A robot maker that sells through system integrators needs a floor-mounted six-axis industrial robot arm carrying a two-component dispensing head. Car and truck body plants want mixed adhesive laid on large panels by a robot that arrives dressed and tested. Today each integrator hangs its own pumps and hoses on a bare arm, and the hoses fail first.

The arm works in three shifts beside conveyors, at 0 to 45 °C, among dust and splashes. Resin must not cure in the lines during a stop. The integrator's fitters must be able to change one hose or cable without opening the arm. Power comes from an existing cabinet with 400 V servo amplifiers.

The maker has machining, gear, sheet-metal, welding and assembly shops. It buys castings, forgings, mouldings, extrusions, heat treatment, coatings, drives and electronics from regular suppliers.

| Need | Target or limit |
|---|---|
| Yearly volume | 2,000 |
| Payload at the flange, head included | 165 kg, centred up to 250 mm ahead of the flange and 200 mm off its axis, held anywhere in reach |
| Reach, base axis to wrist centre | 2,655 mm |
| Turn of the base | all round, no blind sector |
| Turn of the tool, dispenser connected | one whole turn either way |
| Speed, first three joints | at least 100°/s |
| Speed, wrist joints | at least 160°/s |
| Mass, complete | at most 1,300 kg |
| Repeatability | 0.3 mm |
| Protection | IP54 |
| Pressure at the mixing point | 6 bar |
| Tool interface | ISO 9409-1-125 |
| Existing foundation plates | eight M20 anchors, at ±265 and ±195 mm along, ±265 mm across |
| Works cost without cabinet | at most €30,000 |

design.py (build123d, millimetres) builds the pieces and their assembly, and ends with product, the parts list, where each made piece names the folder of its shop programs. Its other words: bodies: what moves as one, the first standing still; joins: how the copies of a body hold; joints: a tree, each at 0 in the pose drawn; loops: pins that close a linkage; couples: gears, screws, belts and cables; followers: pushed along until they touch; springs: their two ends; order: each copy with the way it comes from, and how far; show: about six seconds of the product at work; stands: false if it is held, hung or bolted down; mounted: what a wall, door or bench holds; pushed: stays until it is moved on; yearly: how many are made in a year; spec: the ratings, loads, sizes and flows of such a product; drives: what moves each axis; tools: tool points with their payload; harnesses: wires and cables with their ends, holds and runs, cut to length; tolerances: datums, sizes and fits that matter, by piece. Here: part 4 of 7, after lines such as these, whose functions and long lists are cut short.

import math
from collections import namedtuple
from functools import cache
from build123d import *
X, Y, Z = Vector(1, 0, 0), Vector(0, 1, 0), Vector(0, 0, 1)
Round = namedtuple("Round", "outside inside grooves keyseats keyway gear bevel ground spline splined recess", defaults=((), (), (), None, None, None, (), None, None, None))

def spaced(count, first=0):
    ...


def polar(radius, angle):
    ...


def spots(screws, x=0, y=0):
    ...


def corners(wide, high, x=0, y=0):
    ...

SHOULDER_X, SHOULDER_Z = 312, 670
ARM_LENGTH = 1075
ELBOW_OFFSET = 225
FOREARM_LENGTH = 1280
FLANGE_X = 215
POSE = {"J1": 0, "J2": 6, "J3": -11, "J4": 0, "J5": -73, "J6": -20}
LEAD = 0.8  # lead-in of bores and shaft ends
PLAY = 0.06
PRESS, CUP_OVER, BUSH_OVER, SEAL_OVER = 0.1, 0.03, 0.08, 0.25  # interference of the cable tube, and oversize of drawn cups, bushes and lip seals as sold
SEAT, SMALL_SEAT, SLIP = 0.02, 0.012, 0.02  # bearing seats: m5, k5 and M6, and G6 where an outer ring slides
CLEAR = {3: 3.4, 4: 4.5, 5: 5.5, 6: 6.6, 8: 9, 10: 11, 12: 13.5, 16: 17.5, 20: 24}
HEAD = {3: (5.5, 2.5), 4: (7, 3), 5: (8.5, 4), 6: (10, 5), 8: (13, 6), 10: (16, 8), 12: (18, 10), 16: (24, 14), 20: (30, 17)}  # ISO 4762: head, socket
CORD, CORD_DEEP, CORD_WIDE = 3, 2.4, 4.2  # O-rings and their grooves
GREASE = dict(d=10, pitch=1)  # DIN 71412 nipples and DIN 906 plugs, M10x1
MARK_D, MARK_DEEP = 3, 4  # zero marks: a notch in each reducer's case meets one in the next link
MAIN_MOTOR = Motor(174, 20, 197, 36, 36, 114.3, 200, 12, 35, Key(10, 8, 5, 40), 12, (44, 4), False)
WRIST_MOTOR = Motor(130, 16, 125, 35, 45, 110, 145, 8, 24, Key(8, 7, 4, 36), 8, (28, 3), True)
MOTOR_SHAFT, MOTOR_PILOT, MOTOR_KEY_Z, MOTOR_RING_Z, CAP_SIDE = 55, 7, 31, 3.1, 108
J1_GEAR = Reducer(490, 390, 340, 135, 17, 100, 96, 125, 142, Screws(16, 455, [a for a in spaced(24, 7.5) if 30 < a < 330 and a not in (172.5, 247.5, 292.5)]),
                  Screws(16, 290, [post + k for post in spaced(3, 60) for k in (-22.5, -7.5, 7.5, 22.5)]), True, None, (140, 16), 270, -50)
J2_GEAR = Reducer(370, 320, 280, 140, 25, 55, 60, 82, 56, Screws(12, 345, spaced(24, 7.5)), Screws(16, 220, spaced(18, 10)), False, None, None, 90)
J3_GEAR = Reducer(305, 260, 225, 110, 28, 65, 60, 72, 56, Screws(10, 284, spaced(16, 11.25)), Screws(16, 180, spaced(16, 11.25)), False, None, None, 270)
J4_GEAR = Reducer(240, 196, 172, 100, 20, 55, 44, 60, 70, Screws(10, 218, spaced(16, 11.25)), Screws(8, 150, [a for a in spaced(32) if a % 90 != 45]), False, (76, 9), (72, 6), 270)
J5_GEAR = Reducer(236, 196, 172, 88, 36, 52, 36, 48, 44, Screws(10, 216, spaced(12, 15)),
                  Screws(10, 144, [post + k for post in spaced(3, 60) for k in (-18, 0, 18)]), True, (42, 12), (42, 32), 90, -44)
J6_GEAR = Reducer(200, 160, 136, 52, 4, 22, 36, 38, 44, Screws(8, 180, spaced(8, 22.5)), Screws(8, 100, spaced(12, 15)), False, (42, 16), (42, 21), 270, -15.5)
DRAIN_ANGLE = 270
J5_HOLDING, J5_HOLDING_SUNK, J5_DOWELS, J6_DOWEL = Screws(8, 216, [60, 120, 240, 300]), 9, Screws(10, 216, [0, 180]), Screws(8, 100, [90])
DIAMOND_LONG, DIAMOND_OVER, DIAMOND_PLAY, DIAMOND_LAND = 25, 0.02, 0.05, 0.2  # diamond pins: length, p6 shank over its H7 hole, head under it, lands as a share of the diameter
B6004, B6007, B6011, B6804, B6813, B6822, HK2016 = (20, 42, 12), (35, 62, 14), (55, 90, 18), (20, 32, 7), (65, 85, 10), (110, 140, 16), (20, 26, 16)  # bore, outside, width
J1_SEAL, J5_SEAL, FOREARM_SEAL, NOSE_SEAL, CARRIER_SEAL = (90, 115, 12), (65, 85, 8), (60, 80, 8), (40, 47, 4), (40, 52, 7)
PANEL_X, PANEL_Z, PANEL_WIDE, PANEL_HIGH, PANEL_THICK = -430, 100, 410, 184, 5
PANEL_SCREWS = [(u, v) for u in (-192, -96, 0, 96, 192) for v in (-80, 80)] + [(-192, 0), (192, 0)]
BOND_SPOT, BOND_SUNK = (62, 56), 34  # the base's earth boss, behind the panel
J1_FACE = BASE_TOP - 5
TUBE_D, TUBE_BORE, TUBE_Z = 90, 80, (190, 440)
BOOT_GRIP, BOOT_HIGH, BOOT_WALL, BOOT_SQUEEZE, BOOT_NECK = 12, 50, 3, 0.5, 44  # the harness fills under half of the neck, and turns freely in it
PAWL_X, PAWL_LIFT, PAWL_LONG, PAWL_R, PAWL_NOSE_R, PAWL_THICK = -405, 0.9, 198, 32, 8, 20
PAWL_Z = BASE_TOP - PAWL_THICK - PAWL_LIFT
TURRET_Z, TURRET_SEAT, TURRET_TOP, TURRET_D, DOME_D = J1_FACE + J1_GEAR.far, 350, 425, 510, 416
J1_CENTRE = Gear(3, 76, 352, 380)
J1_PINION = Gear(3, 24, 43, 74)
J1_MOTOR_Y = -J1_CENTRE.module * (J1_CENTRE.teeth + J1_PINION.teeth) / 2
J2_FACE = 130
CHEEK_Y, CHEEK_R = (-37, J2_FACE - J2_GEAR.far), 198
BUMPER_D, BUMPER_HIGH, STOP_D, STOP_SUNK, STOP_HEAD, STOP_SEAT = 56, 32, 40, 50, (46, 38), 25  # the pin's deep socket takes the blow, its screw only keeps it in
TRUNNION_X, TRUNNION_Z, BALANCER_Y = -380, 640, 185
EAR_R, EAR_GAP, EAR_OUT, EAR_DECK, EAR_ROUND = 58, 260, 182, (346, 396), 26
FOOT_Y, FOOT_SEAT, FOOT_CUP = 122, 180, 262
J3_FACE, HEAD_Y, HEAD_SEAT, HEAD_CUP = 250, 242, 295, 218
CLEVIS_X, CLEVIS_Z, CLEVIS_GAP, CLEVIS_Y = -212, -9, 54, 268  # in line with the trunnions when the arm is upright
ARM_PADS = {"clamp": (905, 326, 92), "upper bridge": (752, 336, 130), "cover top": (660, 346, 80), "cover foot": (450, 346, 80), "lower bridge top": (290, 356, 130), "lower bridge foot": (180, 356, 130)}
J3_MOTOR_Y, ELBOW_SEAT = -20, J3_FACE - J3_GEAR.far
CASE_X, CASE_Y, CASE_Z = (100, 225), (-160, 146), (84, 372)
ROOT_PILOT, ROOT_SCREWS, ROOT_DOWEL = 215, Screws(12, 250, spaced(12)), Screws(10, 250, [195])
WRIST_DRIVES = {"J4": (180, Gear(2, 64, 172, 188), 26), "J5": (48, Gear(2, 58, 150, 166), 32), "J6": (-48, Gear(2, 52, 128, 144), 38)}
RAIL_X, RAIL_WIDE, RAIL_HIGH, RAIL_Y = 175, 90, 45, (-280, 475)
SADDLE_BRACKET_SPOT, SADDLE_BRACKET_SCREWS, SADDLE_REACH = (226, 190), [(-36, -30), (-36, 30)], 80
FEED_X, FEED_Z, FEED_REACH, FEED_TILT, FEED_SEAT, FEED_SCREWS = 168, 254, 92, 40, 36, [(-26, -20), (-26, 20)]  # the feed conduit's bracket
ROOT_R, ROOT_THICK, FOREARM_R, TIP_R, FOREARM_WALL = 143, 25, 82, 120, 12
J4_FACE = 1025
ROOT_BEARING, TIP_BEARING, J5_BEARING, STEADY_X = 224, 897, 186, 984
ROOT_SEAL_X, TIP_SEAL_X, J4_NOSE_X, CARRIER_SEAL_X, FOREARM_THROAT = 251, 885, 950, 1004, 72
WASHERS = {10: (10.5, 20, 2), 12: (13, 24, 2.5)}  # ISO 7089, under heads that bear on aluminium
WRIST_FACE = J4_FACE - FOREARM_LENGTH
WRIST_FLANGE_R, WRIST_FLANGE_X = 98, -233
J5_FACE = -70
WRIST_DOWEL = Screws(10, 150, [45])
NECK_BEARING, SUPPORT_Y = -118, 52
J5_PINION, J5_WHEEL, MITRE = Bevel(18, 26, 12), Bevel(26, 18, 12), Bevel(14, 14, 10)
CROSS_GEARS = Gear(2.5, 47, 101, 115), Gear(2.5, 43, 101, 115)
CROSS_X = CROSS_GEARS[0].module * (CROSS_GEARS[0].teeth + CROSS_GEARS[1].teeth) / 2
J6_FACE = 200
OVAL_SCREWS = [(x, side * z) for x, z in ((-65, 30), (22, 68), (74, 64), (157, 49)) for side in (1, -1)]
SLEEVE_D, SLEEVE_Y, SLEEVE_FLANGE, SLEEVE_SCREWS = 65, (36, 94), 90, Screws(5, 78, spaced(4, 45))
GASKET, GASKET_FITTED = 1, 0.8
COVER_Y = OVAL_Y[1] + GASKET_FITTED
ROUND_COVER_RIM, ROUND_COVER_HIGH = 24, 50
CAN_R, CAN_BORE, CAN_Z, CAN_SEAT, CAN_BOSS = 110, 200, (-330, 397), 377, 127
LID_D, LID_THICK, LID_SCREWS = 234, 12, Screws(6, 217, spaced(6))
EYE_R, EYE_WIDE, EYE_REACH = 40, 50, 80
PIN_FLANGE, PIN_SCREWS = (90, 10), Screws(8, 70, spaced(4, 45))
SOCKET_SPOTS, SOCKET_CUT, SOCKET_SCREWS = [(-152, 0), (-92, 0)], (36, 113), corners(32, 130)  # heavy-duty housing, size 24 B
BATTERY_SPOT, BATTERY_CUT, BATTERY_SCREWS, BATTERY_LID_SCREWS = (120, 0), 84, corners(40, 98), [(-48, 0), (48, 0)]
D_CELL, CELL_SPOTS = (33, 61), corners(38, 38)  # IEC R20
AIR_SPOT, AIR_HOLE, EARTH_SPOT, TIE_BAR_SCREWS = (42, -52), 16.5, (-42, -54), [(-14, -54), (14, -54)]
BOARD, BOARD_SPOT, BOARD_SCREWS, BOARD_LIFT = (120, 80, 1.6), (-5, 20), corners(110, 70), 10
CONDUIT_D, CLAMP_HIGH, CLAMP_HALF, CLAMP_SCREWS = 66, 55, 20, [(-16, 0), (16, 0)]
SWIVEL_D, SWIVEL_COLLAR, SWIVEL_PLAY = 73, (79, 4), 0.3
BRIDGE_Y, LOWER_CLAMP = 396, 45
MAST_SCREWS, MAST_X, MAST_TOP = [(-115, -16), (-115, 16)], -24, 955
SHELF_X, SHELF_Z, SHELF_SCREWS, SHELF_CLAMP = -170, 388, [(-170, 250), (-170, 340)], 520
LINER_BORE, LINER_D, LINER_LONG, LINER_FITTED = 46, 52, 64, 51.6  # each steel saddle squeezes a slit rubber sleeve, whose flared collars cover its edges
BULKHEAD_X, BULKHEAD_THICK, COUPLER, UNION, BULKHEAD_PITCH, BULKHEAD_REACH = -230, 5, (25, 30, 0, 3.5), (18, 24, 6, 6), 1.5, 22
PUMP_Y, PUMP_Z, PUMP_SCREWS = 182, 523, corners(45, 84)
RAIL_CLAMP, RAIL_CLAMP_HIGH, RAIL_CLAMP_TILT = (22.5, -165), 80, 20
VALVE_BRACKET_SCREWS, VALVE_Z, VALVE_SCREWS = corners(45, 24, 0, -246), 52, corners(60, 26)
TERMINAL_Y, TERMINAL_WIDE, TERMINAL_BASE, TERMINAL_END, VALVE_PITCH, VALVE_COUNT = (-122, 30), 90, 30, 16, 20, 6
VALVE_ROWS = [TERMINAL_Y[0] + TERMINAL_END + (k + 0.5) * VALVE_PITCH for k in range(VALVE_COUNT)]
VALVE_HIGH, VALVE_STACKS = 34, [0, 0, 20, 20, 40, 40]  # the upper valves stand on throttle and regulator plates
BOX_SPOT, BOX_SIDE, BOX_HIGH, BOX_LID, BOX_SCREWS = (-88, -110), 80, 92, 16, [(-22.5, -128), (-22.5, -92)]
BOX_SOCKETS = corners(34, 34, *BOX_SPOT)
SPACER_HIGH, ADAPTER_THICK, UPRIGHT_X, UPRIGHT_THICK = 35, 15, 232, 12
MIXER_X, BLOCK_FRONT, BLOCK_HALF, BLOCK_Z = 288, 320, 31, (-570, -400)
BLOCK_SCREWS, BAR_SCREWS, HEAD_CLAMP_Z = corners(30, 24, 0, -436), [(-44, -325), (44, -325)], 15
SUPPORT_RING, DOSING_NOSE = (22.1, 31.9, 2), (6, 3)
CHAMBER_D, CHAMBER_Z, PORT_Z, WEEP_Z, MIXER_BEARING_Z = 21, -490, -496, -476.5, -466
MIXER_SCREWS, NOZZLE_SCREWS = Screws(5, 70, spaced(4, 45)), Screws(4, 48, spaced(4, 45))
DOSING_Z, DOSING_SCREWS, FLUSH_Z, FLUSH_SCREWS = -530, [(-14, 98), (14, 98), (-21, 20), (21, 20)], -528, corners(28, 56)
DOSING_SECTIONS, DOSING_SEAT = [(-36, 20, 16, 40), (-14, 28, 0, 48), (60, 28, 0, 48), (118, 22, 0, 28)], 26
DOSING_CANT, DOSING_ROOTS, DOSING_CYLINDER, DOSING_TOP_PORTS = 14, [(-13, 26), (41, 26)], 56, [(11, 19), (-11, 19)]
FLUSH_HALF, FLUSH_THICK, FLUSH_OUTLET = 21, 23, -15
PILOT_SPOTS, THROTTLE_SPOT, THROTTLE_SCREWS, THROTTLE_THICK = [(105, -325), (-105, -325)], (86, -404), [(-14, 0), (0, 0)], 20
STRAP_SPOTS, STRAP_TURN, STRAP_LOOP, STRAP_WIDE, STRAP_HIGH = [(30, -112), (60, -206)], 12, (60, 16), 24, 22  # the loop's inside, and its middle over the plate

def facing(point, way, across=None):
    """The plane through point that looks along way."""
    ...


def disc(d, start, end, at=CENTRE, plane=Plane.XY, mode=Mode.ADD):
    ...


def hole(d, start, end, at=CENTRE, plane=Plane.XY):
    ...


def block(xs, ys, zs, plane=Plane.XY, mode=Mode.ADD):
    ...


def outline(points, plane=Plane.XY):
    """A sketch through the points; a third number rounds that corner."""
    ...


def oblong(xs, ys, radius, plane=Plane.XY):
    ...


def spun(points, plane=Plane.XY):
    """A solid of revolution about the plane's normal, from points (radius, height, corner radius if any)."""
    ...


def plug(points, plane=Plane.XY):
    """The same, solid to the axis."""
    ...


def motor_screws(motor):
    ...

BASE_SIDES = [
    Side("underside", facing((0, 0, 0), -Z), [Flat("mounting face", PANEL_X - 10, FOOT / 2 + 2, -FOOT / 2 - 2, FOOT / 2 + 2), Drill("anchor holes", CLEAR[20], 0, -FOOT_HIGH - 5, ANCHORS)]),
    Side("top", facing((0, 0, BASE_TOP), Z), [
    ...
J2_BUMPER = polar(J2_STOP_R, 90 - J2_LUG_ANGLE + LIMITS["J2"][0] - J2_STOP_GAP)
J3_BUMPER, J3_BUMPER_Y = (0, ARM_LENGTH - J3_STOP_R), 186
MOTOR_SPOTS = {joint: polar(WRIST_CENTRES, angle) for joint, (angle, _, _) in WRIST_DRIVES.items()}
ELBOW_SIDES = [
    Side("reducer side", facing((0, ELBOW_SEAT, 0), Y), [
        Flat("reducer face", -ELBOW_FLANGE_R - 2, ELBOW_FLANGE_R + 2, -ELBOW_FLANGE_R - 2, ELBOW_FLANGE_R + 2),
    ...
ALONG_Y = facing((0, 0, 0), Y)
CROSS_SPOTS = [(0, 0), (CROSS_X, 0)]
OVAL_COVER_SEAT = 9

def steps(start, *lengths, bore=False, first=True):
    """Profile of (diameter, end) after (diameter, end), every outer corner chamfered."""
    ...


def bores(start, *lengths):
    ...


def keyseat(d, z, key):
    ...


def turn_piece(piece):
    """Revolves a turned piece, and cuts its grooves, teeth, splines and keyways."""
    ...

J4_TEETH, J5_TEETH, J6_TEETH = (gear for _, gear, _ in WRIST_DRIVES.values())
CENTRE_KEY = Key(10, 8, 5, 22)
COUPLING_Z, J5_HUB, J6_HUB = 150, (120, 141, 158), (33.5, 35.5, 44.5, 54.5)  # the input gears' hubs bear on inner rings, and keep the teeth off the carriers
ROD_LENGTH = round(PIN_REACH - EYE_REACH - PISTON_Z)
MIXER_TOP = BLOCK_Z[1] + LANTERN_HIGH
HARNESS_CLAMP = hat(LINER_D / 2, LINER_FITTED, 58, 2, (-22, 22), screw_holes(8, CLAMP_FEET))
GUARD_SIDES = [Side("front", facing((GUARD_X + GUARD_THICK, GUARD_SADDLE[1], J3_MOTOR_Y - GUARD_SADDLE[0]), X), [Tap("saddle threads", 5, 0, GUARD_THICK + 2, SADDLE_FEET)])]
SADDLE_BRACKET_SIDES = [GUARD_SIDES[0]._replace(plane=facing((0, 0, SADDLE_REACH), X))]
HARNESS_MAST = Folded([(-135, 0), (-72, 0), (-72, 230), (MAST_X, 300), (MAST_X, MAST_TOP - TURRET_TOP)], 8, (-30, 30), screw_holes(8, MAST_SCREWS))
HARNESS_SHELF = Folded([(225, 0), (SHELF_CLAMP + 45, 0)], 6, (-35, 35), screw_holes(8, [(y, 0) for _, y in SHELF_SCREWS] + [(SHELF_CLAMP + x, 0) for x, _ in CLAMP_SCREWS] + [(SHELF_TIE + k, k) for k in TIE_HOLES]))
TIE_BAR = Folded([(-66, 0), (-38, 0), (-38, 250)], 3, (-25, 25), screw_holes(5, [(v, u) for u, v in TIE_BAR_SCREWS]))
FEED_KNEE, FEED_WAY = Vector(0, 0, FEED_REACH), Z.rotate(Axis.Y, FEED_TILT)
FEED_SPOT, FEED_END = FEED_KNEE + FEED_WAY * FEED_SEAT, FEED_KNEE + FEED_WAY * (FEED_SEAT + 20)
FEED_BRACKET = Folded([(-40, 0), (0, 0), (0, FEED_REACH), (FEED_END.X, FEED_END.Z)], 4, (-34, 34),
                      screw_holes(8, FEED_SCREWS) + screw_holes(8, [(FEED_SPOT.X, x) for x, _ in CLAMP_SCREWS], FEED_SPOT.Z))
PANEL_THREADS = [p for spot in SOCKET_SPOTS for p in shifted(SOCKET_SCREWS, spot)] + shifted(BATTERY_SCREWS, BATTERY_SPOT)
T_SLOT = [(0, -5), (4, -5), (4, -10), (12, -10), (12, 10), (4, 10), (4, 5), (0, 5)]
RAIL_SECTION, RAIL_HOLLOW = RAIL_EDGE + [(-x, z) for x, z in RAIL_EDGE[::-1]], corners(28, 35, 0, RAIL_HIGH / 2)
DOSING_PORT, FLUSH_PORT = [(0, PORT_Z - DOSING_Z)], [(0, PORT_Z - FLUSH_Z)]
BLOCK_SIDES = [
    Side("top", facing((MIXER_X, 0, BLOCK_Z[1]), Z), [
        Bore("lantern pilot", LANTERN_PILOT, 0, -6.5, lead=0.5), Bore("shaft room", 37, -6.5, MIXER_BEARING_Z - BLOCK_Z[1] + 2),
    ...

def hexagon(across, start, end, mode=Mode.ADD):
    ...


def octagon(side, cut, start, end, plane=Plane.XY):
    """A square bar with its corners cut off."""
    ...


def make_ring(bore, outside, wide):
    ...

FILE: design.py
def make_grease_nipple():
    with BuildPart() as nipple:
        add(plug([(5, -5.5), (5, 1), (2.4, 3), (2.4, 6), (3.25, 8), (2, 10.5)]))
        hexagon(11, 0, 3)
    return nipple.part


def make_grease_plug():
    with BuildPart() as stopper:
        disc(GREASE["d"], -8, 0)
        hexagon(5, -4, 0, Mode.SUBTRACT)
    return stopper.part


def make_bumper():
    with BuildPart() as bumper:
        add(spun([(STOP_D / 2, 0), (BUMPER_D / 2, 0, 2), (BUMPER_D / 2, BUMPER_HIGH, 2), (STOP_D / 2, BUMPER_HIGH)]))
    return bumper.part


def make_standoff():
    with BuildPart() as post:
        hexagon(5.5, 0, BOARD_LIFT)
        disc(3, -PANEL_THICK, 0)
        hole(3, 3, BOARD_LIFT)
    return post.part


# ---- Servomotors: flange face on z = 0, shaft up, sockets toward +x
def ring_groove(bore, face, way):
    """A face groove for an O-ring."""
    r = (bore + CORD_WIDE) / 2
    add(spun([(r + u, face + way * v) for u, v in corners(CORD_WIDE, CORD_DEEP, 0, CORD_DEEP / 2)]), mode=Mode.SUBTRACT)


def motor_ring(motor):
    return round(motor.pilot - 2 * CORD_DEEP, 1)


def motor_sockets(motor):
    """Mouths of the M23 power socket and the M17 encoder socket; angled ones look to the rear."""
    cap = -motor.length - motor.brake
    if motor.angled:
        return facing((motor.side / 2 + 17, 0, -8 - motor.length), -Z), facing((0, 0, cap - motor.cap - 14), -Z)
    return facing((motor.side / 2 + 22, 0, 25 - motor.length), X), facing((CAP_SIDE / 2 + 14, 0, cap - 15), X)


def make_motor(motor):
    with BuildPart() as stator:
        octagon(motor.side, 0.08 * motor.side, -motor.flange, 0)
        octagon(motor.side, 0.3 * motor.side, -motor.length, -motor.flange)
        hole(HEAD[motor.screw][0] + 6, -motor.length, -motor.flange, spots(motor_screws(motor)))
        add(plug([(motor.pilot / 2 - 0.02, 0), (motor.pilot / 2 - 0.02, MOTOR_PILOT - LEAD), (motor.pilot / 2 - LEAD, MOTOR_PILOT)]))
        socket = motor_sockets(motor)[0]
        block((motor.side / 2 - 1, motor.side / 2 + (31 if motor.angled else 7)), (-16, 16), (7 - motor.length, 43 - motor.length))
        disc(23, -15, 0, plane=socket)
        hole(19, -2, 0, plane=socket)
        hole(0.55 * motor.side, 14 - motor.length, -motor.flange - 4)
        hole(motor.shaft + 6 + PLAY, -motor.length, MOTOR_PILOT)  # bearings
        hole(CLEAR[motor.screw], -motor.flange, 0, spots(motor_screws(motor)))
        add(spun(corners(2 * CORD_DEEP, CORD_WIDE, motor.pilot / 2, MOTOR_RING_Z)), mode=Mode.SUBTRACT)
    return stator.part


def make_rotor(motor):
    with BuildPart() as rotor:
        journal, magnets, brake = motor.shaft / 2 + 3, 0.275 * motor.side - 1, -motor.length - 6
        add(plug([(6, brake - motor.brake - 8), (6, brake - 6), (0.3 * motor.side, brake - 6), (0.3 * motor.side, brake), (journal, brake), (journal, 14.1 - motor.length), (magnets, 14.1 - motor.length),
                  (magnets, -motor.flange - 4.1), (journal, -motor.flange - 4.1), (journal, MOTOR_PILOT + 1), (motor.shaft / 2, MOTOR_PILOT + 1), (motor.shaft / 2, MOTOR_SHAFT - 1), (motor.shaft / 2 - 1, MOTOR_SHAFT)]))
        keyseat(motor.shaft, MOTOR_KEY_Z, motor.key)
        hole(motor.end_screw, MOTOR_SHAFT - 28, MOTOR_SHAFT)
    return rotor.part


def make_brake(motor):
    with BuildPart() as brake:
        octagon(motor.side - 4, 0.3 * motor.side, -motor.length - motor.brake, -motor.length)
        hole(0.6 * motor.side + 4, -motor.length - 12.3, -motor.length - 5.7)
        hole(motor.shaft + 10, -motor.length - 6, -motor.length)
        hole(14, -motor.length - motor.brake, -motor.length)
    return brake.part


def make_encoder(motor):
    top = -motor.length - motor.brake
    with BuildPart() as encoder:
        disc(60, top - 26, top)
        hole(12 + PLAY, top - 16, top)
    return encoder.part


def make_encoder_cap(motor):
    top = -motor.length - motor.brake
    with BuildPart() as cap:
        octagon(CAP_SIDE, 28, top - motor.cap, top)
        chamfer(cap.faces().sort_by(Axis.Z)[0].edges(), 9)
        socket = motor_sockets(motor)[1]
        disc(17, -15, 0, plane=socket)
        hole(13, -2, 0, plane=socket)
        hole(CAP_SIDE - 20, top - motor.cap + 4, top)
    return cap.part


# ---- Cycloidal reducers: output face on z = 0, looking up
def levels(gear):
    """Heights of the output plate's back, and of the front and back of the plate that holds the cranks."""
    return [-round(k * gear.length) for k in (0.32, 0.58, 0.8)]


def case_bore(gear):
    return gear.hub + 0.4 * (gear.body - gear.hub)


def reducer_rings(gear):
    """Bores of the O-rings in the output face and round the spigot. The first lies between the grease and any screw hole that leads outside."""
    return gear.hub - 12 if gear.through else (gear.hub_screws.circle - gear.hub_screws.d - 17) // 5 * 5, round(gear.body - 2 * CORD_DEEP, 1)


def spigot_ring_z(gear):
    return -gear.far - 5


def bearing_boss(gear):
    """Diameter of the boss that carries a deep rear bearing in between the discs, if any."""
    _, hold, back = levels(gear)
    return gear.rear[0] + 7 if gear.rear and gear.rear[1] > hold - back else 0


def drain(gear):
    way = Vector(polar(1, DRAIN_ANGLE))
    return facing(way * gear.flange / 2 + Z * gear.drain, way, Z)


def posts(gear, more, low, high, mode):
    """The three posts of a carrier, or their windows in a disc."""
    r, wide = gear.hub_screws.circle / 2 - (0 if gear.through else 0.06 * gear.hub), CLEAR[gear.hub_screws.d] + 6
    with BuildSketch(Plane.XY.offset(low)) as sketch:
        for post in spaced(3, 60):
            SlotArc(Edge.make_three_point_arc(*(polar(r, post + k) for k in (-23, 0, 23))), wide + more)
    extrude(sketch.sketch, high - low, dir=Z, mode=mode)


def make_reducer_case(gear):
    back, r, inner, ring = levels(gear)[2], gear.body / 2 - 0.02, case_bore(gear) / 2, spigot_ring_z(gear)
    back = min(back, -gear.far - 10)
    nose = [(r, -gear.near), (r, -9), (gear.hub / 2 + 0.5, -9), (gear.hub / 2 + 0.5, -13), (inner, -13)] if gear.near > 10 else [(inner, -gear.near)]
    with BuildPart() as case:
        add(spun([(inner, back), (r - LEAD, back), (r, back + LEAD), (r, ring - CORD_WIDE / 2), (r - CORD_DEEP, ring - CORD_WIDE / 2), (r - CORD_DEEP, ring + CORD_WIDE / 2), (r, ring + CORD_WIDE / 2),
                  (r, -gear.far), (gear.flange / 2, -gear.far), (gear.flange / 2, -gear.near - 1.5), (gear.flange / 2 - 1.5, -gear.near), *nose]))
        if gear is J1_GEAR:
            hole(gear.case_screws.d, -gear.far, 34 - gear.far, [(x, -y) for x, y in spots(gear.case_screws)])
        else:
            hole(CLEAR[gear.case_screws.d], -gear.far, 0, spots(gear.case_screws))
        if gear is J5_GEAR:
            hole(CLEAR[J5_HOLDING.d], -gear.far, 0, spots(J5_HOLDING))
            hole(14, -gear.far, J5_HOLDING_SUNK - gear.far, spots(J5_HOLDING))
            hole(J5_DOWELS.d, -gear.near - 13, 0, spots(J5_DOWELS))
        if gear.drain:
            hole(GREASE["d"], -9, 0, plane=drain(gear))
            hole(5, inner - gear.flange / 2 - 1, 0, plane=drain(gear))
        edge, top = (r - 1, -9) if gear.near > 10 else (r + 3, -gear.near)
        hole(MARK_D, top - MARK_DEEP, top, [polar(edge, gear.mark)])
    return case.part


def bearing_levels(gear):
    plate, hold, _ = levels(gear)
    wide = round(0.14 * gear.length)
    return wide, (plate, hold - wide)


def make_reducer_carrier(gear):
    plate, hold, back = levels(gear)
    r = gear.hub / 2 - 0.02
    with BuildPart() as carrier:
        add(plug([(r, plate), (r, -LEAD), (r - LEAD, 0)]))
        disc(2 * r, back, hold)
        posts(gear, 0, hold, plate, Mode.ADD)
        if boss := bearing_boss(gear):
            disc(boss, hold, back + gear.rear[1] + 3)
        hole(gear.bore, back, 0)
        hole(0.07 * gear.hub, back, plate + 6, [polar(gear.crank, a) for a in spaced(3)])
        if gear.front:
            hole(gear.front[0] - SMALL_SEAT, -gear.front[1], 0)
        if gear.rear:
            hole(gear.rear[0] - SMALL_SEAT, back, back + gear.rear[1])
        if gear.through:
            hole(CLEAR[gear.hub_screws.d], back, 0, spots(gear.hub_screws))
        else:
            hole(gear.hub_screws.d, plate + 1, 0, spots(gear.hub_screws))
        if gear is J4_GEAR:
            hole(WRIST_DOWEL.d, -DIAMOND_LONG / 2, 0, spots(WRIST_DOWEL))
            hole(CARRIER_SEAL[1], CARRIER_SEAL_X - CARRIER_SEAL[2] - J4_FACE, 0)
        if gear is J6_GEAR:
            hole(J6_DOWEL.d, -10, 0, spots(J6_DOWEL))
        ring_groove(reducer_rings(gear)[0], 0, -1)
    return carrier.part


def make_reducer_bearing(gear):
    return make_ring(gear.hub - 0.04, case_bore(gear) - PLAY, bearing_levels(gear)[0])


def make_reducer_disc(gear):
    plate, hold, _ = levels(gear)
    thick, throw, lobes = (plate - hold - 1) / 2, 0.005 * gear.hub, 29
    r = case_bore(gear) / 2 - 2 * throw - 0.5
    with BuildPart() as wheel:
        with BuildSketch():
            with BuildLine():
                rim = [Vector(throw, 0) + polar(r + throw * math.sin(k * math.pi / 2), k * 90 / lobes) for k in range(4 * lobes + 1)]
                for k in range(0, 4 * lobes, 2):
                    ThreePointArc(*rim[k:k + 3])
            make_face()
        extrude(amount=thick, dir=Z)
        hole(max(gear.bore + 8, bearing_boss(gear) + 3), 0, thick)
        hole(0.11 * gear.hub, 0, thick, [polar(gear.crank, a) for a in spaced(3)])
        posts(gear, 2, 0, thick, Mode.SUBTRACT)
    return wheel.part


def make_reducer_crank(gear):
    plate, hold, back = levels(gear)
    journal, cam, wheel = 0.035 * gear.hub, 0.055 * gear.hub, gear.crank - gear.input / 2 - 0.5
    return plug([(wheel, 2 - gear.length), (wheel, back - 2), (journal, back - 2), (journal, hold), (cam, hold), (cam, plate), (journal, plate), (journal, plate + 6)])


def make_j1_input_gear():
    low, high = J1_FACE - levels(J1_GEAR)[2], J1_CENTRE.end + B6822[2]
    with BuildPart() as sleeve:
        turn_piece(Round(steps(low - B6822[2], (110, low), (119, low + 2), (J1_GEAR.input, J1_CENTRE.start), (110, high)), bores(low - B6822[2], (TUBE_D + 4, high)), keyseats=[(110, 366, CENTRE_KEY)]))
    return sleeve.part


def make_motor_input_gear(length):
    start, seat = MOTOR_PILOT + 1, MOTOR_SHAFT + 1
    inside = [(MAIN_MOTOR.shaft, seat), (CLEAR[12], seat + 13)] + [(24, length)] * (length > seat + 13)
    with BuildPart() as sleeve:
        turn_piece(Round(steps(start, (J2_GEAR.input, length)), bores(start, *inside), keyway=(MAIN_MOTOR.shaft, MAIN_MOTOR.key, start, seat)))
    return sleeve.part


def make_shaft_input_gear(bore, key, start, *outside):
    end = outside[-1][1]
    with BuildPart() as sleeve:
        turn_piece(Round(steps(start, *outside), bores(start, (bore, end)), keyway=(bore, key, start, end)))
    return sleeve.part


# ---- Bought parts of the panel
def make_panel_socket():
    with BuildPart() as socket:
        extrude(oblong((-21.5, 21.5), (-70, 70), 4), 4, dir=Z)
        extrude(oblong((-21, 21), (-60, 60), 5), 28, dir=Z)
        block((-17, 17), (-55.5, 55.5), (-14, 0))
        block((-17, 17), (-55.5, 55.5), (14, 28), mode=Mode.SUBTRACT)
        disc(2.5, 14, 24, [(x, y) for x in (-8, 8) for y in range(-42, 43, 12)])  # contacts
        block((21, 25), (-45, 45), (16, 34))  # locking lever
        hole(CLEAR[4], 0, 4, SOCKET_SCREWS)
    return socket.part


def make_battery_box():
    half = BATTERY_CUT / 2 - 0.5
    with BuildPart() as box:
        octagon(108, 12, 0, 4)
        extrude(oblong((-half, half), (-half, half), 8), D_CELL[1] - 1, dir=-Z)
        hole(D_CELL[0] + 1.4, 4 - D_CELL[1], 4, CELL_SPOTS)
        hole(CLEAR[4], 0, 4, BATTERY_SCREWS + BATTERY_LID_SCREWS)
    return box.part


def make_battery_lid():
    with BuildPart() as lid:
        extrude(oblong((-54, 54), (-43, 43), 10), 4, dir=Z)
        hole(CLEAR[4], 0, 4, BATTERY_LID_SCREWS)
    return lid.part


def make_d_cell():
    return plug([(D_CELL[0] / 2, 0), (D_CELL[0] / 2, D_CELL[1] - 1.5), (4.5, D_CELL[1] - 1.5), (4.5, D_CELL[1])])


def make_air_port():
    with BuildPart() as port:
        hexagon(19, 0, 6)
        disc(16, -20, 16)
        hole(6, -20, 16)
    return port.part


def make_air_port_nut():
    with BuildPart() as nut:
        hexagon(19, 0, 5)
        hole(16, 0, 5)
    return nut.part


def make_cable_boot():
    r, neck = (TUBE_D - SEAL_OVER) / 2, BOOT_NECK / 2
    return spun([(r, -BOOT_GRIP), (r + BOOT_WALL, -BOOT_GRIP), (r + BOOT_WALL, 5), (neck + BOOT_WALL, BOOT_HIGH - 10), (neck + BOOT_WALL, BOOT_HIGH),
                 (neck, BOOT_HIGH), (neck, BOOT_HIGH - 11), (r - 4, 8), (r - 4, 0), (r, 0)])


def make_boot_clamp():
    r, band, wide = TUBE_D / 2 + BOOT_WALL - BOOT_SQUEEZE, 0.8, 7
    with BuildPart() as clamp:
        with BuildSketch():
            Circle(r + band)
            with Locations((r + 1.5, 0)):
                RectangleRounded(5, 10, 1.5)  # the pinched ear
            Circle(r, mode=Mode.SUBTRACT)
        extrude(amount=wide / 2, both=True)
    return clamp.part


# ---- Bought parts of the dress
def make_rail_cap():
    (right, high), _, (left, low), _ = RAIL_HOLLOW
    with BuildPart() as cap:
        extrude(oblong((-RAIL_WIDE / 2, RAIL_WIDE / 2), (0, RAIL_HIGH), 3), 3, dir=Z)
        chamfer(cap.faces().sort_by(Axis.Z)[-1].edges(), 1)
        extrude(oblong((left - 0.03, right + 0.03), (low + 1, high - 1), 3), 8, dir=-Z)
        extrude(oblong((left + 2, right - 2), (low + 3, high - 3), 1), 8, dir=-Z, mode=Mode.SUBTRACT)
    return cap.part


def make_slot_nut():
    (lip, neck), (floor, wide) = T_SLOT[-2], T_SLOT[-4]
    with BuildPart() as nut:
        block((-11, 11), (0.3 - wide, wide - 0.3), (1 - floor, -lip))
        block((-11, 11), (0.2 - neck, neck - 0.2), (-lip, -1))
        hole(8, -floor, 0)
    return nut.part


def make_slot_cover(long, wide, thick):
    lip, neck = T_SLOT[-2]
    with BuildPart() as cover:
        extrude(oblong((-long / 2, long / 2), (-wide / 2, wide / 2), 2), thick, dir=Z)
        block((2 - long / 2, long / 2 - 2), (-neck - 0.03, neck + 0.03), (-lip, 0))
    return cover.part


def make_clamp_liner():
    r, rim, half, collar = LINER_BORE / 2, LINER_D / 2, LINER_LONG / 2, HARNESS_CLAMP.ys[1] + 0.1
    with BuildPart() as liner:
        end = [(rim, collar), (rim + 3, collar), (rim + 3, half), (rim - 1, half), (r, half - 10, 20)]
        add(spun(end + [(u, -v, *rest) for u, v, *rest in end[::-1]], ALONG_Y))
        block((-rim, rim), (-half, half), (-LINER_D, -LINER_FITTED / 2), mode=Mode.SUBTRACT)
        block((-0.3, 0.3), (-half, half), (0, LINER_D), Plane.XY.rotated((0, 45, 0)), Mode.SUBTRACT)
    return liner.part


def make_feed_through(d, across, bore, _):
    with BuildPart() as body:
        hexagon(across, 0, 6)
        disc(d, -BULKHEAD_REACH, 0)
        disc(d - 2, 0, BULKHEAD_REACH)
        if bore:
            hole(bore, -BULKHEAD_REACH, BULKHEAD_REACH)
        else:
            for way in (1, -1):
                hole(d - 6, way * (BULKHEAD_REACH - 2), way * BULKHEAD_REACH)
    return body.part


def make_lock_nut(d, across, _, high):
    with BuildPart() as nut:
        hexagon(across, 0, high)
        hole(d, 0, high)
    return nut.part


CLAMP_AXIS, TILTED_AXIS = facing((0, 0, CLAMP_HIGH), Y), facing((0, 0, RAIL_CLAMP_HIGH), X.rotate(Axis.Y, RAIL_CLAMP_TILT), Y)


def make_conduit_clamp(axis):
    with BuildPart() as clamp:
        add(plug([(42, -CLAMP_HALF), (46, -18), (46, -8), (43, -7), (43, 7), (46, 8), (46, 18), (42, CLAMP_HALF)], axis))
        block((-28, 28), (-17, 17), (0, axis.origin.Z - 29))
        block((-53, 53), (-8, 8), (-12, 12), axis)  # hinge and latch
        hole(CONDUIT_D, -60, 60, plane=axis)
        hole(8, 0, 17, CLAMP_SCREWS)
    return clamp.part


def swivel_spool(play, mode):
    """The outside of the swivel's sleeve, or with play its seat in the clamp."""
    collar, wide = SWIVEL_COLLAR
    disc(SWIVEL_D + play, -CLAMP_HALF, CLAMP_HALF, plane=CLAMP_AXIS, mode=mode)
    for side in (1, -1):
        disc(collar + play, side * (CLAMP_HALF - wide - play / 2), side * CLAMP_HALF, plane=CLAMP_AXIS, mode=mode)


def make_swivel_clamp():
    with BuildPart() as clamp:
        add(make_conduit_clamp(CLAMP_AXIS))
        swivel_spool(SWIVEL_PLAY, Mode.SUBTRACT)
    return clamp.part


def make_swivel_sleeve():
    with BuildPart() as sleeve:
        swivel_spool(0, Mode.ADD)
        hole(CONDUIT_D, -CLAMP_HALF, CLAMP_HALF, plane=CLAMP_AXIS)
    return sleeve.part

PUMP_AXIS = facing((0, 0, PUMP_Z - CASE_Z[1] - RAIL_HIGH), Y)
PUMP_SOCKET = facing(PUMP_AXIS.origin + (0, 12, -46), -Z)


def make_metering_pump():
    with BuildPart() as pump:
        block((-36, 36), (-52, 52), (0, 12))
        block((-30, 30), (-30, 30), (12, 80))
        add(plug([(38, -61), (43, -57), (43, -42), (39, -40), (39, 72), (44, 74), (44, 88)], PUMP_AXIS))
        hole(CLEAR[8], 0, 12, PUMP_SCREWS)
        hole(15, 12, 160, PUMP_SCREWS)
    return pump.part


def make_pump_gearhead():
    with BuildPart() as head:
        add(plug([(44, 106), (49, 109), (49, 160), (44, 163)], PUMP_AXIS))
        block((-20, 20), (128, 178), (153, 208))  # flow transmitter
    return head.part


def make_pump_adapter():
    return plug([(47, 88), (47, 106)], PUMP_AXIS)


def make_pump_motor():
    with BuildPart() as motor:
        disc(92, 163, 180, plane=PUMP_AXIS)
        octagon(84, 6, 180, 202, PUMP_AXIS)
        octagon(80, 12, 202, 288, PUMP_AXIS)
    return motor.part


def make_pump_brake():
    with BuildPart() as brake:
        octagon(78, 12, 312, 368, PUMP_AXIS)
    return brake.part


def make_pump_shield():
    with BuildPart() as shield:
        octagon(82, 10, 0, 24, PUMP_AXIS)
        disc(16, -10, 0, plane=PUMP_SOCKET)
    return shield.part


def make_pump_sensor():
    with BuildPart() as sensor:
        block((-28, 28), (-118, -61), (78, 140))
        block((-12, 12), (-104, -80), (140, 172))
        block((-18, 18), (-122, -62), (172, 208))
        disc(26, -62, 128, plane=facing((0, 0, 186), Y))
    return sensor.part


def make_sensor_head():
    with BuildPart() as head:
        block((-24, 24), (18, 70), (162, 212))
        fillet(head.edges(), 8)
        hole(26, 0, 80, plane=facing((0, 0, 186), Y))
    return head.part


def make_valve_terminal():
    (low, high), half = TERMINAL_Y, TERMINAL_WIDE / 2
    with BuildPart() as terminal:
        for start in (low, high - TERMINAL_END):
            plate = [(-half, 0), (half, 0), (half, TERMINAL_BASE + 22, 10), (-half, TERMINAL_BASE + 22, 10)]
            extrude(outline(plate, Plane.XZ.offset(-start)), TERMINAL_END, dir=Y)
        block((2 - half, half - 2), TERMINAL_Y, (0, TERMINAL_BASE - 2))
        for y, stack in zip(VALVE_ROWS, VALVE_STACKS):
            ys, seat = (y + 1 - VALVE_PITCH / 2, y - 1 + VALVE_PITCH / 2), TERMINAL_BASE + stack
            block((-half, half), ys, (0, TERMINAL_BASE))
            block((4 - half, 12), (y - 7, y + 7), (TERMINAL_BASE, seat + 2))
            for z in range(TERMINAL_BASE, seat, 20):
                block((2 - half, half - 2), ys, (z + 1, z + 20))
                disc(10, half - 2, half + 7, plane=facing((0, y, z + 10), X))  # setting screw
            extrude(oblong((2 - half, 14), ys, 3, Plane.XY.offset(seat + 1)), VALVE_HIGH - 1, dir=Z)
            disc(7, seat, seat + VALVE_HIGH + 3, [(-32, y), (4, y)])  # hand overrides
            disc(14, -half - 8, half + 8, plane=facing((0, y, TERMINAL_BASE / 2), X))  # push-in ports
        disc(12, 0, 10, [(-25, 20), (5, 20)], facing((0, low, 0), -Y))
        add(plug([(5, 0), (5, 4), (9, 4), (8, 26, 3)], facing((30, low, 20), -Y)))  # silencer
        hole(6, 0, 14, VALVE_SCREWS)
    return terminal.part


def make_valve_solenoid():
    with BuildPart() as coil:
        block((14, TERMINAL_WIDE / 2 + 3), (1 - VALVE_PITCH / 2, VALVE_PITCH / 2 - 1), (0, VALVE_HIGH + 4))
        chamfer(coil.faces().sort_by(Axis.X)[-1].edges(), 2)
        block((20, 40), (-7, 7), (VALVE_HIGH + 4, VALVE_HIGH + 16))  # plug with its lamp
        disc(5, VALVE_HIGH + 16, VALVE_HIGH + 18, [(30, 0)])
    return coil.part


def make_junction_box():
    (x, y), half, seam = BOX_SPOT, BOX_SIDE / 2, BOX_HIGH - BOX_LID
    lid_screws = corners(BOX_SIDE - 14, BOX_SIDE - 14, x, y)
    with BuildPart() as box:
        for less, start, stop in ((0, 0, seam), (1.5, seam, seam + 1.5), (-1, seam + 1.5, BOX_HIGH)):
            extrude(oblong((x - half + less, x + half - less), (y - half + less, y + half - less), 7 - less, Plane.XY.offset(start)), stop - start, dir=Z)
        fillet(box.faces().sort_by(Axis.Z)[-1].edges(), 2.5)
        extrude(oblong((x, -10), (y - 29, y + 29), 6), 4, dir=Z)  # mounting flange
        extrude(outline([(x + half, 4), (-32, 4), (x + half, 40)], Plane.XZ.offset(-y)), 2, both=True)
        hole(8, BOX_HIGH - 4, BOX_HIGH, lid_screws)
        disc(6.5, BOX_HIGH - 4, BOX_HIGH - 1, lid_screws)
        for d, spot in zip((12, 23, 17, 12), BOX_SOCKETS):  # M12, M23 and M17 sockets
            disc(d + 5, BOX_HIGH, BOX_HIGH + 3, [spot])
            disc(d, BOX_HIGH, BOX_HIGH + 10, [spot])
        hole(CLEAR[8], 0, 4, BOX_SCREWS)
    return box.part


def make_mixer_motor():
    with BuildPart() as motor:
        octagon(60, 3, -8, 0)
        octagon(60, 13, -88, -8)
        hole(10, -88, -8, spots(MIXER_SCREWS))
        disc(50 - PLAY, 0, 3)
        hole(12 + PLAY, -80, 3)
        hole(32, -70, -14)
        hole(CLEAR[5], -8, 0, spots(MIXER_SCREWS))
    return motor.part


def make_mixer_encoder():
    with BuildPart() as cap:
        octagon(58, 16, -112, -88)
    return cap.part


def make_mixer_rotor():
    with BuildPart() as rotor:
        add(plug([(6, -79), (6, -69.9), (15, -69.9), (15, -14.1), (6, -14.1), (6, 5), (5.49, 5), (5.49, 30)]))
        block((5, 7), (-6, 6), (10, 30), mode=Mode.SUBTRACT)
    return rotor.part


def make_set_screw(d, length):
    with BuildPart() as screw:
        add(plug([(0.35 * d, -length), (d / 2, 0.15 * d - length), (d / 2, 0)]))
        hexagon(d / 2, -0.4 * d, 0, Mode.SUBTRACT)
    return screw.part


DOSING_CAPS = [facing((0, y, z), Z.rotate(Axis.X, -DOSING_CANT)).offset(DOSING_CYLINDER) for y, z in DOSING_ROOTS]
DOSING_TOPS = [facing((x, DOSING_SECTIONS[-1][0], z), Y, Z * x) for x, z in DOSING_TOP_PORTS]
FLUSH_OUTLETS = [facing((way * FLUSH_HALF, FLUSH_OUTLET, FLUSH_THICK / 2), X * way, -Z * way) for way in (1, -1)]


def make_dosing_valve():
    with BuildPart() as valve:
        loft([oblong((-half, half), zs, 4, Plane.XZ.offset(-y)) for y, half, *zs in DOSING_SECTIONS], ruled=True)
        for cap in DOSING_CAPS:
            add(plug([(17, -DOSING_CYLINDER), (22, -30), (22, -19), (24, -18), (24, -4, 4), (12, 0)], cap))
        hole(CLEAR[5], 0, DOSING_SEAT, DOSING_SCREWS)
        hole(HEAD[5][0] + 1, DOSING_SEAT, 100, DOSING_SCREWS)
        disc(DOSING_NOSE[0] - PLAY, CHAMBER_D / 2 - BLOCK_HALF, 0, DOSING_PORT)
        hole(DOSING_NOSE[1], CHAMBER_D / 2 - BLOCK_HALF, 20, DOSING_PORT)  # open; its needle seats in the tip
        for port in DOSING_CAPS + DOSING_TOPS:
            hole(6, -8, 0, plane=port)
    return valve.part


def make_throttle_block():
    with BuildPart() as body:
        extrude(oblong((-21, 21), (-15, 15), 2), THROTTLE_THICK, dir=Z)
        with Locations(facing((-8, 15, THROTTLE_THICK / 2), Y).location):
            add(make_lock_nut(5, 13, 0, 5))
        add(plug([(2.5, 15), (2.5, 24), (5, 24), (5, 31, 1)], facing((-8, 0, THROTTLE_THICK / 2), Y)))  # needle
        add(plug([(6, 15), (4.5, 30, 2)], facing((11, 0, THROTTLE_THICK / 2), Y)))  # silencer
        disc(9, 15, 21, plane=facing((-8, 0, THROTTLE_THICK / 2), -Y))
        hole(5, 0, 10, THROTTLE_SCREWS)
    return body.part


def make_hose_strap():
    (long, high), band = STRAP_LOOP, 2
    with BuildPart() as strap:
        extrude(oblong((-12, 12), (-9, 9), 3), STRAP_HIGH - high / 2, dir=Z)
        with BuildSketch(facing((0, 0, STRAP_HIGH), Y)):
            SlotOverall(long + 2 * band, high + 2 * band)
            with Locations((8, -high / 2 - band)):
                Rectangle(26, 2 * band)  # the lapped end
            SlotOverall(long, high, mode=Mode.SUBTRACT)
        extrude(amount=STRAP_WIDE / 2, both=True)
        hole(5, 0, 10)
    return strap.part


def make_elbow_fitting():
    with BuildPart() as fitting:
        disc(6, -5, 0)
        hexagon(12, 0, 5)
        disc(11, 5, 20)
        disc(14, -7, 26, plane=facing((0, 0, 19), Y))
    return fitting.part


def make_flush_valve():
    with BuildPart() as valve:
        extrude(oblong((-FLUSH_HALF, FLUSH_HALF), (-40, 40), 3), FLUSH_THICK, dir=Z)
        hole(CLEAR[4], 0, FLUSH_THICK, FLUSH_SCREWS)
        for port in FLUSH_OUTLETS:
            hole(6, -8, 0, plane=port)
        hole(4, 0, 12, FLUSH_PORT)
    return valve.part


def make_pilot_valve():
    with BuildPart() as valve:
        extrude(oblong((-15, 15), (-34, 30), 4), 34, dir=Z)
        disc(30, 34, 56, [(0, 8)])
        hole(4, 0, 10, [(0, -12), (0, 12)])
    return valve.part


def make_needle():
    with BuildPart() as needle:
        add(plug([(3, -7), (3, 0), (8, 0), (8, 10), (2, 16)]))
        hole(2, -7, 16)
    return needle.part


def on(frame, point, way=Z, across=None):
    return frame * facing(point, way, across).location


def each(frame, at, z=0):
    return [frame * Pos(x, y, z) for x, y in at]


def around(frame, pins, z):
    """Places on the pins' circle, each with its x pointing outward."""
    return [frame * Rot(0, 0, angle) * Pos(pins.circle / 2, 0, z) for angle in pins.angles]


def where(frame, *point):
    return [round(v, 3) for v in (frame * Pos(*point or (0, 0, 0))).position]


def toward(frame, way):
    return [round(v, 6) for v in (frame * Pos(way)).position - frame.position]


def meshed(teeth, turn, mate, direction):
    """Angle of the mate that stands in that direction from a gear at the angle turn."""
    return direction + 180 + ((direction - turn) * teeth / 360 + 0.5) * 360 / mate


FLIP = Rot(180, 0, 0)
BASE = Rot(0, 0, -90)
TURRET = BASE * Rot(0, 0, POSE["J1"])
ARM = TURRET * Pos(SHOULDER_X, 0, SHOULDER_Z) * Rot(0, POSE["J2"], 0)
ELBOW = ARM * Pos(0, 0, ARM_LENGTH) * Rot(0, -POSE["J3"], 0)
FOREARM = ELBOW * Pos(0, 0, ELBOW_OFFSET)
WRIST = FOREARM * Pos(FOREARM_LENGTH, 0, 0) * Rot(POSE["J4"], 0, 0)
HAND = WRIST * Rot(0, -POSE["J5"], 0)
FLANGE = on(HAND, (0, 0, 0), X, Z) * Rot(0, 0, POSE["J6"])
TOOL = FLANGE * FLIP

CLEVIS = (TURRET.inverse() * ARM * Pos(CLEVIS_X, BALANCER_Y, CLEVIS_Z)).position - Vector(TRUNNION_X, BALANCER_Y, TRUNNION_Z)
CAN = on(TURRET, (TRUNNION_X, BALANCER_Y, TRUNNION_Z), CLEVIS, Y.cross(CLEVIS))
PISTON = CAN * Pos(0, 0, CLEVIS.length - EYE_REACH - ROD_LENGTH)
EYE = on(CAN, (0, 0, CLEVIS.length), Y, Z)
SPRING_FITTED = CAN_SEAT - (CLEVIS.length - EYE_REACH - ROD_LENGTH)
PIN_SEATS = [on(TURRET, (TRUNNION_X, BALANCER_Y + way.Y * EAR_OUT, TRUNNION_Z), way) for way in (Y, -Y)] + [on(ARM, (CLEVIS_X, CLEVIS_Y, CLEVIS_Z), Y)]

# Reducer, frame of its case, frame of its carrier
REDUCERS = {
    "J1": (J1_GEAR, on(TURRET, (0, 0, J1_FACE), -Z), on(BASE, (0, 0, J1_FACE), -Z)),
    "J2": (J2_GEAR, on(TURRET, (SHOULDER_X, J2_FACE, SHOULDER_Z), Y), on(ARM, (0, J2_FACE, 0), Y)),
    "J3": (J3_GEAR, on(ELBOW, (0, J3_FACE, 0), Y), on(ARM, (0, J3_FACE, ARM_LENGTH), Y)),
    "J4": (J4_GEAR, on(FOREARM, (J4_FACE, 0, 0), X), on(WRIST, (WRIST_FACE, 0, 0), X)),
    "J5": (J5_GEAR, on(HAND, (0, J5_FACE, 0), Y), on(WRIST, (0, J5_FACE, 0), Y, -X)),
    "J6": (J6_GEAR, on(HAND, (J6_FACE, 0, 0), X), FLANGE * Pos(0, 0, J6_FACE))}

# Shafts, z along each and x through its key
SHAFTS = on(FOREARM, (0, 0, 0), X)
NECK = on(WRIST, (0, 0, 0), -X)
WHEEL = on(WRIST, (0, 0, 0), -Y) * Rot(0, 0, 180 / J5_WHEEL.teeth)
PIVOT_TURN = POSE["J5"] + 180 / MITRE.teeth
FRONT_TURN = meshed(CROSS_GEARS[0].teeth, PIVOT_TURN, CROSS_GEARS[1].teeth, 0)
SLEEVES = [on(HAND, (x, 0, 0), Y) for x, _ in CROSS_SPOTS]
CROSS = [SLEEVES[0] * Rot(0, 0, PIVOT_TURN), SLEEVES[1] * Rot(0, 0, FRONT_TURN)]
OUTPUT = on(HAND, (CROSS_X, 0, 0), X) * Rot(0, 0, 180 / MITRE.teeth - FRONT_TURN)

MAIN_MOTORS = [on(TURRET, (0, J1_MOTOR_Y, TURRET_TOP), -Z, -X), on(TURRET, (SHOULDER_X, CHEEK_Y[0], SHOULDER_Z), Y, -X), on(ELBOW, (0, J3_MOTOR_Y, 0), Y, -X)]
MAIN_ROTORS = [on(TURRET, (0, J1_MOTOR_Y, TURRET_TOP), -Z) * Rot(0, 0, -meshed(J1_CENTRE.teeth, 0, J1_PINION.teeth, -90)), *MAIN_MOTORS[1:]]
WRIST_MOTORS = [on(FOREARM, (CASE_X[0], *MOTOR_SPOTS[joint]), X, way) for joint, way in (("J4", -Y), ("J5", -Y), ("J6", -Y))]
WRIST_ROTORS = [on(FOREARM, (CASE_X[0], *MOTOR_SPOTS[joint]), X) * Rot(0, 0, meshed(gear.teeth, 0, teeth, angle)) for joint, (angle, gear, teeth) in WRIST_DRIVES.items()]

PANEL = BASE * BASE_SIDES[2].plane.offset(GASKET_FITTED).location
BOND = BASE * BASE_SIDES[2].plane.location * Pos(*BOND_SPOT, -BOND_SUNK)
PAWL = BASE * Pos(PAWL_X, 0, PAWL_Z)
STOPS = [on(ARM, (x, y, z), -Y) for (x, z), y in ((J2_BUMPER, FOOT_Y), (J3_BUMPER, J3_BUMPER_Y))]
BATTERY = PANEL * Pos(*BATTERY_SPOT, PANEL_THICK)
BOARD_AT = PANEL * Pos(*BOARD_SPOT, -BOARD_LIFT) * Rot(0, 180, 0)
RAIL = ELBOW * Pos(RAIL_X, 0, CASE_Z[1])
DECK = RAIL * Pos(0, 0, RAIL_HIGH)
PUMP = DECK * Pos(0, PUMP_Y, 0)
VALVES = on(DECK, (0, RAIL_Y[0] - 4, VALVE_Z), -Y)
FEED = on(ELBOW, (FEED_X, CASE_Y[1], FEED_Z), Y, -Z)
SHELF = on(TURRET, (SHELF_X, 0, SHELF_Z), Z, Y)
BULKHEAD_AT = TURRET * Pos(SHELF_X, SHELF_CLAMP, SHELF_Z - BULKHEAD_THICK)
BULKHEAD_FACE = on(BULKHEAD_AT, (BULKHEAD_X + BULKHEAD_THICK, 0, 0), X)
RAIL_FRONT = on(RAIL, (RAIL_WIDE / 2, 0, RAIL_HIGH / 2), X)
GUARD = ELBOW * ELBOW_SIDES[1].plane.location
SADDLE_BRACKET_AT = on(ELBOW, (SADDLE_BRACKET_SPOT[0], CASE_Y[1], SADDLE_BRACKET_SPOT[1]), Y)
SADDLES = [SADDLE_BRACKET_AT * SADDLE_BRACKET_SIDES[0].plane.location, GUARD * GUARD_SIDES[0].plane.location]
UPRIGHT = on(TOOL, (UPRIGHT_X, 0, 0), X)
THROTTLE = UPRIGHT * Pos(*THROTTLE_SPOT, UPRIGHT_THICK)
STRAPS = [place * Rot(0, 0, STRAP_TURN) for place in each(UPRIGHT, STRAP_SPOTS, UPRIGHT_THICK)]
MIXER_AT = on(TOOL, (MIXER_X, 0, MIXER_TOP), -Z)
BLOCK_RINGS = [TOOL * side.plane.location * Pos(*side.cuts[0].at[0], -CORD_DEEP / 2) for side in BLOCK_SIDES if side.cuts[0].name == "O-ring seat"]
FLUSH, *DOSING = (TOOL * side.plane.location for side in BLOCK_SIDES[3:])


def on_pads(*names):
    return on(ARM, (0, ARM_PADS[names[0]][1], sum(ARM_PADS[name][0] for name in names) / len(names)), Y)


ARM_CLAMP = on_pads("clamp")
BRIDGES = [on_pads("upper bridge"), on_pads("lower bridge top", "lower bridge foot")]
CONDUIT_CLAMPS = [BRIDGES[0] * Pos(0, 0, BRIDGE_Y - ARM_PADS["upper bridge"][1]), BRIDGES[1] * Pos(0, LOWER_CLAMP, BRIDGE_Y - ARM_PADS["lower bridge top"][1]), SHELF * Pos(SHELF_CLAMP, 0, HARNESS_SHELF.thick),
                  on(FEED, FEED_SPOT, FEED_WAY.cross(Y), Y) * Pos(0, 0, FEED_BRACKET.thick)]
SWIVEL = UPRIGHT * Pos(0, HEAD_CLAMP_Z, UPRIGHT_THICK)
TILTED_CLAMP = on(DECK, (*RAIL_CLAMP, 0), Z, Y)


def along(frame, *heights):
    return [frame * Pos(0, 0, z) for z in heights]


def keys(frame, piece):
    return [frame * Pos(d / 2, 0, z) for d, z, _ in piece.keyseats]


def case_screws(joint, z, flip=False):
    gear, case, _ = REDUCERS[joint]
    return [place * FLIP if flip else place for place in each(case, spots(gear.case_screws), z)]


def hub_screws(joint, z=None):
    gear, _, carrier = REDUCERS[joint]
    return [place * FLIP for place in each(carrier, spots(gear.hub_screws), levels(gear)[2])] if gear.through else each(carrier, spots(gear.hub_screws), z)


# Bearing: size, places
BEARINGS = {
    "Centre gear bearing": (B6822, along(TURRET, J1_FACE - levels(J1_GEAR)[2] - B6822[2], J1_CENTRE.end)),
    "J4 shaft bearing": (B6011, along(SHAFTS, ROOT_BEARING, TIP_BEARING)),
    "J5 shaft bearing": (B6007, along(SHAFTS, J5_BEARING)),
    "J6 shaft bearing": (B6004, along(SHAFTS, J5_TEETH.start)),
    "J5 pinion bearing": (B6011, along(NECK, -NECK_BEARING - B6011[2], -WRIST_FACE - B6011[2])),
    "J6 pinion bearing": (B6004, along(NECK, 42, 54)),
    "J5 wheel bearing": (B6004, along(WHEEL, -J5_FACE, J5_HUB[0] - B6004[2])),
    "Pivot shaft bearing": (B6004, along(CROSS[0], SLEEVE_Y[0], SLEEVE_Y[1] - B6004[2])),
    "Front shaft bearing": (B6004, along(CROSS[1], SLEEVE_Y[0], SLEEVE_Y[1] - B6004[2])),
    "J6 wheel bearing": (B6004, along(OUTPUT, J6_HUB[-1], 71.5)),
    "J5 support bearing": (B6813, along(SLEEVES[0], SUPPORT_Y)),
    "Mixer bearing": (B6804, along(MIXER_AT, MIXER_TOP - MIXER_BEARING_Z))}

# ISO 4762 screws, class 12.9: thread, length, places. Those that turn with a shaft, the piston nut and the rod eye go in with threadlocker.
# In and on cast aluminium they take a lower torque: forearm screws 95 N m (45 kN), J4 and J5 case screws 55 N m (31 kN).
SCREWS = {
    "J1 carrier screw": (16, 130, hub_screws("J1")),
    "J1 case screw": (16, 60, each(TURRET, spots(J1_GEAR.case_screws), TURRET_SEAT)),
    "J2 case screw": (12, 50, case_screws("J2", -J2_GEAR.near)),
    "J2 carrier screw": (16, 80, hub_screws("J2", FOOT_SEAT - J2_FACE)),
    "J3 case screw": (10, 55, case_screws("J3", -J3_GEAR.near)),
    "J3 carrier screw": (16, 70, hub_screws("J3", HEAD_SEAT - J3_FACE)),
    "J4 case screw": (10, 60, case_screws("J4", -J4_GEAR.near)),
    "J4 carrier screw": (8, 40, hub_screws("J4", WRIST_FLANGE_X - WRIST_FACE)),
    "J5 carrier screw": (10, 85, hub_screws("J5")),
    "J5 case screw": (10, 60, case_screws("J5", -J5_GEAR.far - ROUND_COVER_RIM - WASHERS[10][2], True)),
    "J5 holding screw": (8, 20, [p * FLIP for p in each(REDUCERS["J5"][1], spots(J5_HOLDING), J5_HOLDING_SUNK - J5_GEAR.far)]),
    "J6 case screw": (8, 30, case_screws("J6", -J6_GEAR.near)),
    "J6 carrier screw": (8, 20, hub_screws("J6", FLANGE_X - J6_FACE - 8.5)),
    **{f"{joint} motor screw": (12, 35, each(motor * FLIP, spots(motor_screws(MAIN_MOTOR)), MAIN_MOTOR.flange)) for joint, motor in zip(("J1", "J2", "J3"), MAIN_MOTORS)},
    "Wrist motor screw": (8, 30, [p for motor in WRIST_MOTORS for p in each(motor * FLIP, spots(motor_screws(WRIST_MOTOR)), WRIST_MOTOR.flange)]),
    "J1 pinion screw": (12, 25, along(MAIN_ROTORS[0], MOTOR_SHAFT + 1 + MAIN_MOTOR.washer[1])),
    "Input gear screw": (12, 35, [rotor * Pos(0, 0, MOTOR_SHAFT + 14) for rotor in MAIN_ROTORS[1:]]),
    "Wrist pinion screw": (8, 20, [rotor * Pos(0, 0, MOTOR_SHAFT + 1 + WRIST_MOTOR.washer[1]) for rotor in WRIST_ROTORS]),
    "Forearm screw": (12, 45, each(SHAFTS, spots(ROOT_SCREWS), CASE_X[1] + ROOT_THICK + WASHERS[12][2])),
    "Sleeve screw": (5, 12, [p for sleeve in SLEEVES for p in each(sleeve, spots(SLEEVE_SCREWS), SLEEVE_Y[1])]),
    "Oval cover screw": (6, 20, each(SLEEVES[0], OVAL_SCREWS, COVER_Y + OVAL_COVER_SEAT)),
    "Bumper screw": (12, 90, [stop * Pos(0, 0, STOP_SEAT) for stop in STOPS]),
    "Balancer lid screw": (6, 25, each(CAN * FLIP, spots(LID_SCREWS), LID_THICK - CAN_Z[0])),
    "Pin screw": (8, 25, [p for seat in PIN_SEATS for p in each(seat, spots(PIN_SCREWS), PIN_FLANGE[1])]),
    "Panel screw": (6, 16, each(PANEL, PANEL_SCREWS, PANEL_THICK)),
    "Base earth screw": (6, 12, along(BOND, 1)),  # on a ring terminal, whose seat is kept bare
    "Socket screw": (4, 8, each(PANEL, PANEL_THREADS, PANEL_THICK + 4)),
    "Battery lid screw": (4, 12, each(BATTERY, BATTERY_LID_SCREWS, 8)),
    "Board screw": (3, 6, each(BOARD_AT, BOARD_SCREWS, BOARD[2])),
    "Earth screw": (5, 6, [PANEL * Pos(*EARTH_SPOT, -1) * FLIP]),  # on a ring terminal whose toothed washer cuts through the paint
    "Tie bar screw": (5, 8, [p * FLIP for p in each(PANEL, TIE_BAR_SCREWS, -TIE_BAR.thick)]),
    "Mast screw": (8, 20, each(TURRET, MAST_SCREWS, TURRET_TOP + HARNESS_MAST.thick)),
    "Shelf screw": (8, 20, each(TURRET, SHELF_SCREWS, SHELF_Z + HARNESS_SHELF.thick)),
